**Self-standing screw-cap vial for frozen samples, 1.5 mL, with a 2D code underneath**

**Who and why**
- Biobanks and clinical labs keep samples for years in freezers or in the vapour over liquid nitrogen.
- They need to identify a whole box of vials from below, without lifting any out.
- Single use, 5 million a year.

**Use**
- Filled and emptied by pipette through a mouth at least 7 mm wide.
- Holds 1.5 mL, with room for the sample to swell by a tenth as it freezes.
- The level is visible from outside, with marks every 0.25 mL. The 1.5 mL mark is right within 5%.
- Stands alone, capped, on a surface tilted by 8 degrees.
- Opens with one hand in our rack, in no more than 2.5 turns.

**Must fit**
- Cryobox cells down to 12.7 mm clear, 50 mm high inside.
- Our locking rack: sockets 9.3 mm square, 3.5 mm deep. The vial lifts out freely.
- Camera reader: a flat code area at least 5 mm square, above the bench but by no more than 0.5 mm.

**Loads and environment**
- -196 to +121 °C. In the autoclave the cap is loosened by half a turn, and the vial must vent.
- No leak at 95 kPa inside over outside.
- Normal closing torque is 200 N mm; it survives 350 N mm.
- The code stays in place under a 10 N pull.
- Contact with water, DMSO, 70% ethanol and bleach.
- Delivered sterile, after irradiation at about 25 kGy. No ink or glue touches the sample.
- Empty mass under 2.5 g.

**Making**
- We are an injection moulder with a clean room.
- Our tools have cold runners only.
- We hold 0.1 mm either way in general. A few diameters, each formed by one steel, can be trimmed to 0.025 mm either way.

**Design reasoning**

**Fitting 1.5 mL into a 12.7 mm cell**

The smallest box cell sets the width and the box lid sets the height. I take 12.6 mm as the most the cap may measure, and 48 mm capped, which leaves 2 mm under the lid.

The first choice is where the thread goes. A thread inside the mouth would allow a slim cap, but sample and pipette tips would touch it. I put it outside the neck. From the outside in, the 12.6 mm then goes on a skirt 0.65 mm thick at the mouth, a thread of 11 mm nominal, a neck 9.9 mm across at the thread's root, and a bore of 8.6 mm just under the seal. That passes the 7 mm mouth with room.

The marks must sit on plain barrel, below the flange, whose underside is at 37 mm. The bore tapers at half a degree a side, from 8.6 mm to 7.95 mm where the floor's cone begins, and reaches 1.5 mL at about 34 mm. A straight 7.5 mm bore would hold only about 1.4 mL below the flange, so it fails. The closed volume is about 2.2 mL, so the fill takes some 68% and ice has ample room. The blunt conical floor gathers the last of the sample for the pipette.

A barrel as wide as the cell would steady the vial in the box, but taking it out to 12.5 mm adds about 0.9 g to a 2 g vial and breaks the 2.5 g limit. I keep it at 10.6 to 11.2 mm, with a wall near 1.4 mm, and let a 12.5 mm flange guide the top in the cell, even with the cap off.

**Closing it at -196 °C**

A rubber gasket stiffens in the cold, shrinks differently from the plastic and adds a material that touches the sample. I seal plastic on plastic instead, with tube and cap both in medical polypropylene of a radiation-stable grade. It bears the autoclave and the listed liquids, and the two pieces shrink alike.

The first seal is a thin plug hanging from the cap's roof. A parallel plug deep enough to seal would still be in its bore after half a turn, when the cap has risen only 1 mm, and the vial couldn't vent. So the seat is a cone of 7 degrees a side, and the plug bears on it at a shoulder 1.7 mm under the rim. The plug is 0.15 mm over the seat on diameter. It comes free after 0.075 / tan 7° = 0.61 mm of lift, or 110 degrees. At half a turn the gap is 0.05 mm a side.

This fit can't live with 0.1 mm tolerances. Plug and seat are each formed by one steel, so I spend the trimmed tolerance here: the squeeze stays between 0.10 and 0.20 mm, and the half-turn gap is still 0.02 mm at the tight end. The plug wall is 0.36 mm at the shoulder, so that it springs. If it took all the squeeze, its hoop strain would be 0.15 / 8.82 = 1.7%.

Polypropylene relaxes over years, so I want a second seal that doesn't depend on those diameters. A ridge 0.1 mm high in the cap's ceiling lands on the flat rim and is also the stop. The skirt then stands 0.3 mm off the flange, so nothing else touches first.

The thread has one start and a 2 mm pitch. It engages over 4.5 mm, which is 2.25 turns; a 1.5 mm pitch would need 3 and miss the limit. With friction of 0.2, torque turns into thrust over a lever of 5.25 × tan 16.5° for the thread plus 0.2 × 4.75 for the rim, 2.5 mm in all. Allowing 45 N mm for plug drag, 200 N mm gives (200 - 45) / 2.5 = 62 N on the rim. Pressure lifts the cap with only 61 mm² × 0.095 MPa = 5.8 N. At 350 N mm the thrust is 122 N. The rim is 0.40 mm wide, so it carries 122 / (π × 9.5 × 0.40) = 10.2 MPa on average. The flanks overlap by 0.4 mm, or 0.3 mm with both mouldings off, and over two turns bear about 6 MPa at worst.

Sixty flutes give grip. They are only 0.1 mm deep because the skirt behind the top of the thread is down to 0.55 mm at their bottoms.

**A foot that locks, stands and carries the code**

The rack wants a square, so the foot is 9 mm across flats. Corners of 2.7 mm radius bring it to 10.5 mm across, inside the barrel's width. It turns about 5 degrees in the socket before it locks. One flat has a shallow dimple.

A code marked straight onto the tube would have poor contrast, because the tube must be translucent for the level to show. A black tube would hide the sample. So the code gets its own piece, a black insert in a laser-markable grade of the same polypropylene, closed off from the sample by the tube's 1 mm floor. Glue would add a cure and another substance to qualify; I use a snap.

The insert is a square cup, code face down. Eight slits free its four corners as arms, each with a lip that catches 0.25 mm behind a bead in the foot. The catch faces slope at 45 degrees and overlap by 0.04 mm when home, so the sprung arms draw the insert up against the pocket's roof and take out the end play. The pocket's corners run 1 mm higher than that roof, which lets the foot's corners spring too.

**What moulding asks of the shapes**

At 5 million a year all three pieces are injection moulded in multi-cavity tools.

The tube's gate is at the centre of the floor, so melt rises evenly round the long core pin without a weld line. With cold runners the sprue has to be cut back in a jig; I allow a pip 1 mm across and 0.4 mm long, which the insert's hollow clears. Two splits form thread, flange, marks and foot. The beads' 45 degree upper ramps let them strip off the pocket's core once the splits have eased.

The cap is gated in the roof, away from the seals, and its threaded core unscrews. The plug has no undercut, so that core can be one steel. The insert's pin gate sits on an arm's tip, where the raised pocket corner has room for the stub.

There are no bought parts. The tube is held on a mandrel while the insert is pressed in. The code is lasered and read in place, the cap is screwed on to a set torque, and the vials are leak-tested, bagged and irradiated.

**Check against the brief**

- Box: met only if the cap's tolerance all goes downward: 12.6 mm in 12.7 mm, 48 mm under 50 mm. As drawn, 12.6 + 0.1 mm leaves no clearance, so the cap must be drawn at 12.5 mm.
- Rack: met on size, 9 mm in 9.3 mm with 3.4 mm of straight flats. At 350 N mm each of four contacts takes 350 / (4 × 1.64) = 53 N on a 0.75 mm foot wall, whose bending must be worked out; to be tested, with one-handed opening.
- Volume and mouth: met, 1.5 mL in about 2.2 mL, and at least 8.6 mm at the seat.
- Level and marks: met. The tube is translucent, and a bore 0.1 mm off changes the volume by 2 × 0.1 / 8.2 = 2.4%.
- Turns: met, 2.25.
- Standing: met. Empty and capped, the centre of mass is about 25 mm up over a half-width of 4.1 mm, which gives 9 degrees.
- Mass: met, about 2270 mm³ × 0.0009 g/mm³ = 2.0 g.
- Venting: not met at the tight limit, which leaves 0.02 mm a side. The loose cap sinks by the thread's play, up to 0.4 × tan 30° = 0.23 mm, which takes 0.23 × tan 7° = 0.03 mm. The play must shrink or the seat's angle grow beyond 7° a side; then to be tested.
- 95 kPa: hoop stress in the 0.65 mm neck is 0.095 × 4.3 / 0.65 = 0.6 MPa. The cap's 1 mm roof, taken as a plate resting on the rim, bends with at most 1.3 × 0.095 × 4.75² = 2.8 MPa. Leak-tightness, above all after long cold storage, is to be tested.
- 350 N mm: the average stresses, 10 and 6 MPa, are low beside a yield of about 30 MPa. The ridge's crown bears more, and its peak is yet to be worked out; stripping and flattening of the ridge are to be tested.
- Code area: met, 5.5 mm square and 0.3 mm above the bench, or 0.1 to 0.5 mm with both mouldings off.
- 10 N pull on the code: to be tested. I estimate 23 N, falling to 13 N with both mouldings loose, when the insert also gains about 0.06 mm of end float.
- No ink or glue on the sample: met.
- Cold, chemicals and sterility: to be tested. Polypropylene is brittle at -196 °C, so a dropped vial is a risk.

Three more weak spots remain. The snap arms are only 1.5 mm long below the lip, so their strain needs trying on real mouldings. A plain strip 0.55 mm thick would reach 1.5 × 0.55 × 0.25 / 1.5² = 9%, over the 6% or so usual for polypropylene snaps; unless the foot's give is shown to cover that, the arms must be longer or the catch shallower. The insert's stops pass the bulge of the tube's floor with just 0.04 mm to spare at the pocket's roof, less than our moulding tolerance, so the stops must be thinned there. And the ring round the floor's cone is over 2 mm thick, which slows cooling; the central gate at least packs it first, but cooling time and sink must be worked out before the tool is cut.

design.py (build123d, millimetres) builds the pieces and their assembly, and ends with product, the parts list, where each made piece names the folder of its shop programs. Its other words: bodies: what moves as one, the first standing still; joins: how the copies of a body hold; joints: a tree, each at 0 in the pose drawn; holds_by: the pair that keeps a setting, or hand, or load; stops: copies that meet at the end of a range; order: each copy with the way it comes from, and how far; show: about six seconds of the product at work; comes_out: pulls right out; yearly: how many are made in a year; spec: the ratings, loads, sizes and flows of such a product.

FILE: design.py
"""1.5 mL 2D-coded cryovial: tube, screw cap and code insert, all moulded in polypropylene."""
from math import atan, degrees, pi, radians, sqrt, tan

from build123d import *


HEIGHT = 48  # capped; a cryobox is 50 high inside
DRAFT, BLEND_R = 0.5, 0.3  # degrees on the cores; radius in moulded corners

# Cap
CAP_D, CAP_TOP_D, CAP_H, CAP_EDGE_R = 12.6, 12.3, 9.2, 0.8  # at most 12.6, for a cryovial hole of 12.7 to 13.8
BAND_H = 1  # plain band under the ribs
RIBS, FLUTE_R, FLUTE_DEPTH = 60, 0.3, 0.1
ROOF = 1
MOUTH_D, CEILING_D = 11.3, 10.8  # the skirt's bore under and over the thread
CAP_Z = HEIGHT - CAP_H

# First seal: a thin plug, free of undercuts, wedges into a conical seat; half a turn back, it is clear and vents
SEAT_D, SEAT_L, SEAT_ANGLE = 8.6, 2, 7  # at its narrow end; degrees a side
SEAL_DEPTH = 1.7  # where the plug's shoulder bears, under the rim
SQUEEZE = 0.15  # on the diameter; the steels of plug and seat are trimmed to hold each to +-0.025
PLUG_WALL, PLUG_LEAD, PLUG_LEAD_L, PLUG_ROOT_R = 0.35, 0.1, 0.6, 0.1  # a lip that springs
# Second seal and stop: the thread presses a ridge of the ceiling into the rim, whatever the plug's fit
RIDGE_H, RIDGE_R = 0.1, 0.25
RIM_Z = HEIGHT - ROOF - RIDGE_H
SEAT_SLOPE = tan(radians(SEAT_ANGLE))
SEAT_TOP_D = SEAT_D + 2 * SEAT_L * SEAT_SLOPE
PLUG_D = SEAT_TOP_D - 2 * SEAL_DEPTH * SEAT_SLOPE + SQUEEZE

THREAD_D, PITCH, THREAD_DEPTH, TURNS = 11, 2, 0.5, 2.25  # drawn plain, midway between neck and cap
THREAD_PLAY = 0.2  # neck 10.9 over 9.9, cap 11.1 over 10.1: the flanks overlap by 0.4
NECK_LEAD = 1.5  # plain length under the rim
NECK_D = THREAD_D - THREAD_PLAY / 2 - 2 * THREAD_DEPTH
THREAD_TOP = RIM_Z - NECK_LEAD
THREAD_Z = THREAD_TOP - TURNS * PITCH

# Barrel
FLANGE_D, FLANGE_H, FLANGE_GAP = 12.5, 1.5, 0.3  # the gap lets the rim seat before the skirt lands
FLANGE_SLOPE, FLANGE_UNDER_R = 0.3, 0.5  # rise and edge of its underside
BARREL_TOP_D, BARREL_D = 11.2, 10.6
BORE_D = 7.95  # where the floor begins, half a degree of draft under the seat
CONE_Z, FLOOR_Z, FLOOR_D, FLOOR_R = 7.6, 4.3, 5.4, 2  # blunt conical floor
FLOOR_WALL = 1
PIP_D, PIP_L = 1, 0.4  # what is left of the gate, under the floor's centre
FLANGE_TOP = CAP_Z - FLANGE_GAP
FLANGE_Z = FLANGE_TOP - FLANGE_H
PIP_Z = FLOOR_Z - FLOOR_WALL - PIP_L

TICKS, TICK_ML = 6, 0.25
TICK_R, TICK_DEPTH = 0.3, 0.1
TICK_X, TICK_SHORT, TICK_LONG = -3.6, 2.3, 3.9  # left end, and lengths across the front

# Foot: a square key for a locking rack
FOOT_W, FOOT_R, FOOT_H, FOOT_EDGE_R = 9, 2.7, 4.2, 0.4
FOOT_TURN = 45  # a corner lies under the scale
SHOULDER_D, SHOULDER_H = 8.8, 0.4  # slope from the barrel down to the flats
DIMPLE_Z, DIMPLE_R, DIMPLE_DEPTH = 3, 1.2, 0.15
POCKET_W, POCKET_R = 7.5, 1.6
POCKET_LEAD, POCKET_LEAD_L = 0.15, 0.4  # at its mouth
RELIEF_W, RELIEF_H, RELIEF_R = 2.6, 1, 0.2  # its corners are cored up beside the floor, so that they can spring
# A bead in each corner, ramped both ways so that it strips off the core; the upper ramp of 45 degrees is the catch
BEAD, BEAD_L, BEAD_LEAD_L = 0.25, 0.15, 0.7

# Code insert: each corner is a spring arm whose lip rides on the bead's ramp and draws the rim up to the pocket's roof
INSERT_H = 3.5
INSERT_WALL, INSERT_FLOOR = 0.55, 1.2  # at the rim; the floor is the arms' root
INSERT_DRAFT, HOLLOW_DRAFT = 3, 8  # outside, where the core shuts off in the slits; inside, so that the arms taper
RECESS = 0.3  # keeps the code off the bench
PLAY, CORNER_PLAY = 0.15, 0.05  # a side: at the flats, and between bead and arm; the lips reach the pocket's wall
PRELOAD = 0.04  # the arms stay sprung by so much, and the insert has no end float
LIP_L, LIP_LEAD_L, RIM_LEAD = 0.3, 0.5, 0.15  # the lip's land; its lead-in of 30 degrees, and the flats'
SLIT_AT, SLIT_W, SLIT_TOP_W, SLIT_R = 1.1, 0.6, 0.8, 0.25  # from the middle of each flat
POCKET_H = RECESS + INSERT_H
LIP_Z = INSERT_H - LIP_LEAD_L - LIP_L
BEAD_Z = RECESS + LIP_Z - BEAD + PRELOAD  # where the catch begins

UPRIGHT = (Align.CENTER, Align.CENTER, Align.MIN)


def outline(z, flat, corner):
    """The pocket's section at height z, drawn in by so much at its flats and at its corners."""
    draft = z * tan(radians(DRAFT))
    width = POCKET_W - 2 * (draft + flat)
    return RectangleRounded(width, width, POCKET_R - draft + (corner - sqrt(2) * flat) / (sqrt(2) - 1))


def corners(sketch, *points):
    """The sketch's vertices nearest to the given points."""
    return [sketch.vertices().sort_by_distance(p)[0] for p in points]


def make_bore(wall=0):
    """The room that the sample fills; with a wall, that room and the wall round it."""
    with BuildPart() as bore:
        with BuildSketch(Plane.XZ) as section:
            Polygon((0, FLOOR_Z), (FLOOR_D / 2, FLOOR_Z), (BORE_D / 2, CONE_Z), (SEAT_D / 2, RIM_Z - SEAT_L),
                    (SEAT_TOP_D / 2, RIM_Z), (0, RIM_Z), align=None)
            fillet(corners(section, (FLOOR_D / 2, FLOOR_Z), (BORE_D / 2, CONE_Z)), FLOOR_R)
            if wall:
                offset(amount=wall, kind=Kind.INTERSECTION)
                split(bisect_by=Plane.YZ)
        revolve(axis=Axis.Z)
    return bore.part


def level(bore, ml):
    """The height to which so many millilitres fill the bore."""
    z = CONE_Z
    for _ in range(6):
        z += (1000 * ml - bore.split(Plane.XY.offset(z), Keep.BOTTOM).volume) / (pi * SEAT_D**2 / 4)
    return round(z, 1)


def make_pocket():
    """The hollow of the foot: the insert's seat with its four beads, under the bulge of the floor."""
    floor = make_bore(FLOOR_WALL)
    # Height, and inset at flats and corners: mouth, wall, bead, wall
    rows = [(0, -POCKET_LEAD, -POCKET_LEAD / 2), (POCKET_LEAD_L, 0, 0), (BEAD_Z - BEAD_L - BEAD_LEAD_L, 0, 0),
            (BEAD_Z - BEAD_L, 0, BEAD), (BEAD_Z, 0, BEAD), (BEAD_Z + BEAD, 0, 0), (POCKET_H + RELIEF_H, 0, 0)]
    with BuildPart() as pocket:
        for z, *inset in rows:
            with BuildSketch(Plane.XY.offset(z).rotated((0, 0, FOOT_TURN))):
                outline(z, *inset)
        loft(ruled=True)
        fillet(pocket.edges().group_by(Axis.Z)[-1], RELIEF_R)
        # The roof over the flats, which stops the insert
        with BuildSketch(Plane.XY.offset(POCKET_H)):
            with GridLocations(FOOT_W + RELIEF_W, FOOT_W + RELIEF_W, 2, 2):
                Rectangle(FOOT_W, FOOT_W)
        extrude(amount=RELIEF_H, taper=-DRAFT, mode=Mode.SUBTRACT)
        add(floor, mode=Mode.SUBTRACT)
        with Locations((0, 0, PIP_Z)):
            Cylinder(PIP_D / 2, PIP_L, align=UPRIGHT, mode=Mode.SUBTRACT)
    return pocket.part


def make_tube():
    bore, pocket = make_bore(), make_pocket()
    with BuildPart() as tube:
        # Foot
        with BuildSketch():
            RectangleRounded(FOOT_W, FOOT_W, FOOT_R, rotation=FOOT_TURN)
        extrude(amount=FOOT_H)
        fillet(tube.edges().group_by(Axis.Z)[0], FOOT_EDGE_R)
        # Barrel, flange and neck
        with BuildSketch(Plane.YZ) as section:
            Polygon((0, FOOT_H - SHOULDER_H), (SHOULDER_D / 2, FOOT_H - SHOULDER_H), (BARREL_D / 2, FOOT_H),
                    (BARREL_TOP_D / 2, FLANGE_Z), (FLANGE_D / 2, FLANGE_Z + FLANGE_SLOPE),
                    (FLANGE_D / 2, FLANGE_TOP), (NECK_D / 2, FLANGE_TOP), (NECK_D / 2, THREAD_Z - THREAD_DEPTH),
                    (THREAD_D / 2, THREAD_Z), (THREAD_D / 2, THREAD_TOP), (NECK_D / 2, THREAD_TOP + THREAD_DEPTH),
                    (NECK_D / 2, RIM_Z), (0, RIM_Z), align=None)
            fillet(corners(section, (FLANGE_D / 2, FLANGE_Z + FLANGE_SLOPE)), FLANGE_UNDER_R)
            fillet(corners(section, (BARREL_TOP_D / 2, FLANGE_Z), (FLANGE_D / 2, FLANGE_TOP),
                           (NECK_D / 2, FLANGE_TOP)), BLEND_R)
        revolve(axis=Axis.Z)
        add([bore, pocket], mode=Mode.SUBTRACT)
        # Ticks, long at each half millilitre; their ends lie along the pull of the front split
        for n in range(1, TICKS + 1):
            z = level(bore, n * TICK_ML)
            r = (BARREL_D + (BARREL_TOP_D - BARREL_D) * (z - FOOT_H) / (FLANGE_Z - FOOT_H)) / 2
            with BuildPart(Location((0, 0, z)), mode=Mode.SUBTRACT):
                Torus(r + TICK_R - TICK_DEPTH, TICK_R)
                with Locations((TICK_X, 0)):
                    Box(TICK_SHORT if n % 2 else TICK_LONG, BARREL_D, 2 * TICK_R,
                        align=(Align.MIN, Align.MAX, Align.CENTER), mode=Mode.INTERSECT)
        # Dimple in one flat
        with Locations(Rot(Z=-FOOT_TURN) * Pos(FOOT_W / 2 + DIMPLE_R - DIMPLE_DEPTH, 0, DIMPLE_Z)):
            Sphere(DIMPLE_R, mode=Mode.SUBTRACT)
    return tube.part


def make_cap():
    ceiling, seal_z = CAP_H - ROOF, RIM_Z - SEAL_DEPTH - CAP_Z
    plug_r, tip_z = PLUG_D / 2, seal_z - PLUG_LEAD_L
    draft = (ceiling - seal_z) * tan(radians(DRAFT))
    root_in, root_out = (plug_r - PLUG_WALL - 2 * draft, ceiling), (plug_r + draft, ceiling)
    lean = degrees(atan((CAP_D - CAP_TOP_D) / 2 / (CAP_H - BAND_H)))
    with BuildPart() as cap:
        # Skirt, roof, plug and ridge
        with BuildSketch(Plane.XZ) as section:
            Polygon((MOUTH_D / 2, 0), (CAP_D / 2, 0), (CAP_D / 2, BAND_H), (CAP_TOP_D / 2, CAP_H), (0, CAP_H),
                    (0, ceiling), root_in, (plug_r - PLUG_WALL, tip_z), (plug_r - PLUG_LEAD, tip_z), (plug_r, seal_z),
                    root_out, (CEILING_D / 2, ceiling), (THREAD_D / 2, THREAD_TOP - CAP_Z),
                    (THREAD_D / 2, THREAD_Z - CAP_Z), align=None)
            fillet(corners(section, (CAP_TOP_D / 2, CAP_H)), CAP_EDGE_R)
            fillet(corners(section, root_in, (CEILING_D / 2, ceiling), (MOUTH_D / 2, 0)), BLEND_R)
            fillet(corners(section, root_out), PLUG_ROOT_R)
            with Locations(((SEAT_TOP_D + NECK_D) / 4, ceiling + RIDGE_R - RIDGE_H)):
                Circle(RIDGE_R)
        revolve(axis=Axis.Z)
        # Flutes between the grip ribs
        with Locations((0, 0, BAND_H)), PolarLocations(CAP_D / 2 + FLUTE_R - FLUTE_DEPTH, RIBS):
            Cylinder(FLUTE_R, CAP_H, rotation=(0, -lean, 0), align=UPRIGHT, mode=Mode.SUBTRACT)
    return cap.part


def make_insert_body():
    """The insert's outside, with a lip at each corner."""
    neck = BEAD + CORNER_PLAY
    neck_z = LIP_Z - neck
    draft = neck_z * tan(radians(INSERT_DRAFT))
    # Height, and inset at flats and corners: code face, neck, lip, rim
    rows = [(0, PLAY + draft, neck + draft), (neck_z, PLAY, neck), (LIP_Z, PLAY, 0),
            (LIP_Z + LIP_L, PLAY, 0), (INSERT_H, PLAY + RIM_LEAD, neck)]
    with BuildPart() as body:
        for z, *inset in rows:
            with BuildSketch(Plane.XY.offset(z)):
                outline(RECESS + LIP_Z, *inset)
        loft(ruled=True)
        fillet(body.edges().group_by(Axis.Z)[0], BLEND_R)
    return body.part


def make_insert():
    """A cup whose flat underside takes the lasered Data Matrix code."""
    body, depth = make_insert_body(), INSERT_H - INSERT_FLOOR
    with BuildPart() as insert:
        add(body)
        # Hollow for the tube's floor
        with BuildSketch(Plane.XY.offset(INSERT_H)):
            outline(RECESS + LIP_Z, PLAY + INSERT_WALL, BEAD + CORNER_PLAY + INSERT_WALL)
        extrude(amount=-depth, taper=HOLLOW_DRAFT, mode=Mode.SUBTRACT)
        fillet(insert.faces().filter_by(Plane.XY).sort_by(Axis.Z)[1].edges(), BLEND_R)
        # Slits that free the four arms; the tongues between them are the stops
        with BuildSketch(Plane.XZ, Plane.YZ) as slits:
            with Locations((-SLIT_AT, INSERT_FLOOR), (SLIT_AT, INSERT_FLOOR)):
                Polygon((-SLIT_W / 2, 0), (SLIT_W / 2, 0), (SLIT_TOP_W / 2, depth), (-SLIT_TOP_W / 2, depth), align=None)
            fillet(slits.vertices().group_by(Axis.Y)[0], SLIT_R)
        extrude(amount=POCKET_W, both=True, mode=Mode.SUBTRACT)
    return insert.part


if __name__ == "__main__":
    assembly = Compound(children=[
        Location((0, 0, 0)) * make_tube(),  # Tube-1
        Location((0, 0, CAP_Z)) * make_cap(),  # Cap-1
        Location((0, 0, RECESS), (0, 0, FOOT_TURN)) * make_insert(),  # Code insert-1
    ])

THREAD = {"d": THREAD_D, "pitch": PITCH, "depth": THREAD_DEPTH, "play": THREAD_PLAY}
NECK_THREAD = {"male": True, **THREAD, "from": [0, 0, THREAD_TOP], "to": [0, 0, THREAD_Z]}
CAP_THREAD = {"male": False, **THREAD, "from": [0, 0, THREAD_Z - CAP_Z], "to": [0, 0, THREAD_TOP - CAP_Z]}
OPEN = 360 * TURNS  # degrees until the thread lets go
RIM_FREE = 20  # degrees until the rim is unloaded
PLUG_FREE = round(360 * SQUEEZE / 2 / SEAT_SLOPE / PITCH)  # until the plug leaves its seat
CLOSING, OPENING, PLUG_DRAG, RUNNING = 200, 160, 45, 2  # N mm
TORQUES = "closing torque as usual for cryovials; plug drag and opening torque worked with a friction of 0.2"
WEIGHT = 0.02  # N, empty
BAR = 0.95  # rated pressure
SEAL = ["Cap-1", "Tube-1"]
BY_CAP = {"grip": "Cap-1", "at": [CAP_D / 2, 0, CAP_Z + CAP_H / 2]}
BY_BARREL = {"grip": "Tube-1", "at": [BARREL_TOP_D / 2, 0, FLANGE_Z - CAP_H / 2]}

product = {
    "name": "1.5 mL 2D-coded screw-cap cryovial",
    "yearly": 5000000,
    "pieces": {
        "Tube": {"folder": "tube", "material": "PP medical", "finish": "clear", "threads": [NECK_THREAD]},  # milky natural PP
        "Cap": {"folder": "cap", "material": "PP medical", "finish": "#1f8f2a plastic", "threads": [CAP_THREAD]},
        "Code insert": {"folder": "code_insert", "material": "PP medical", "finish": "black plastic"},  # a laser-markable grade
    },
    "bodies": {"vial": ["Tube-1", "Code insert-1"], "cap": ["Cap-1"]},
    "joins": [["Code insert-1", "Tube-1", "snap"]],
    "joints": [{"name": "cap", "type": "screw", "on": "vial", "moves": "cap", "at": [0, 0, RIM_Z], "axis": [0, 0, 1],
                "pitch": PITCH, "range": [0, OPEN], "comes_out": True, "holds_by": SEAL}],
    "stops": [{"joint": "cap", "at": 0, "between": SEAL}],
    "order": [{"put": ["Tube-1"]},
              {"put": ["Code insert-1"], "from": [0, 0, -1], "travel": 5},
              {"put": ["Cap-1"], "from": [0, 0, 1], "travel": 10}],  # screwed on for its last turns
    "show": [{"move": {"cap": OPEN}, "seconds": 3}, {"move": {"cap": 0}, "seconds": 3}],
    "spec": {
        "size": [CAP_D, CAP_D, HEIGHT], "grams": 2, "mates": [],  # neck, barrel and foot follow no standard
        # It is autoclaved with the cap half a turn loose, and kept in the vapour over liquid nitrogen
        "wetted": SEAL, "meets": ["water", "DMSO", "ethanol", "bleach", "autoclave"], "range_c": [-196, 121], "bar": BAR,
        "loads": [{"in": "Tube-1", "bar": BAR}, {"joint": "cap", "newton_metres": 0.35},
                  {"on": "Code insert-1", "newtons": 10, "way": [0, 0, -1], "at": [0, 0, RECESS]}],
        "acts": [
            {"act": "tube from hole", "mate": "cryovial hole", "from": 0, "to": HEIGHT, **BY_CAP, "by": ["weight"],
             "curve": [[0, WEIGHT], [HEIGHT, WEIGHT]], "source": "worked"},
            {"act": "lift", "mate": "bench", "from": 0, "to": HEIGHT, **BY_BARREL, "by": ["weight"],
             "curve": [[0, WEIGHT], [HEIGHT, WEIGHT]], "source": "worked"},
            {"act": "seat the foot", "mate": "locking rack", "from": 0, "to": FOOT_H - SHOULDER_H, **BY_BARREL, "by": ["weight"],
             "curve": [[0, -WEIGHT], [FOOT_H - SHOULDER_H, -WEIGHT]], "source": "worked"},
            {"act": "screw cap open", "joint": "cap", "from": 0, "to": OPEN, **BY_CAP, "hold": "Tube-1", "by": [SEAL],
             "curve": [[0, OPENING], [RIM_FREE, PLUG_DRAG], [PLUG_FREE, RUNNING], [OPEN, RUNNING]],
             "source": TORQUES},
            {"act": "screw cap close", "joint": "cap", "from": OPEN, "to": 0, **BY_CAP, "hold": "Tube-1", "by": [SEAL],
             "curve": [[OPEN, RUNNING], [PLUG_FREE, RUNNING], [RIM_FREE, PLUG_DRAG], [0, CLOSING]],
             "source": TORQUES},
            {"act": "tube into hole", "mate": "cryovial hole", "from": HEIGHT, "to": 0, **BY_CAP, "by": ["weight"],
             "curve": [[HEIGHT, -WEIGHT], [0, -WEIGHT]], "source": "worked"},
        ],
    },
}
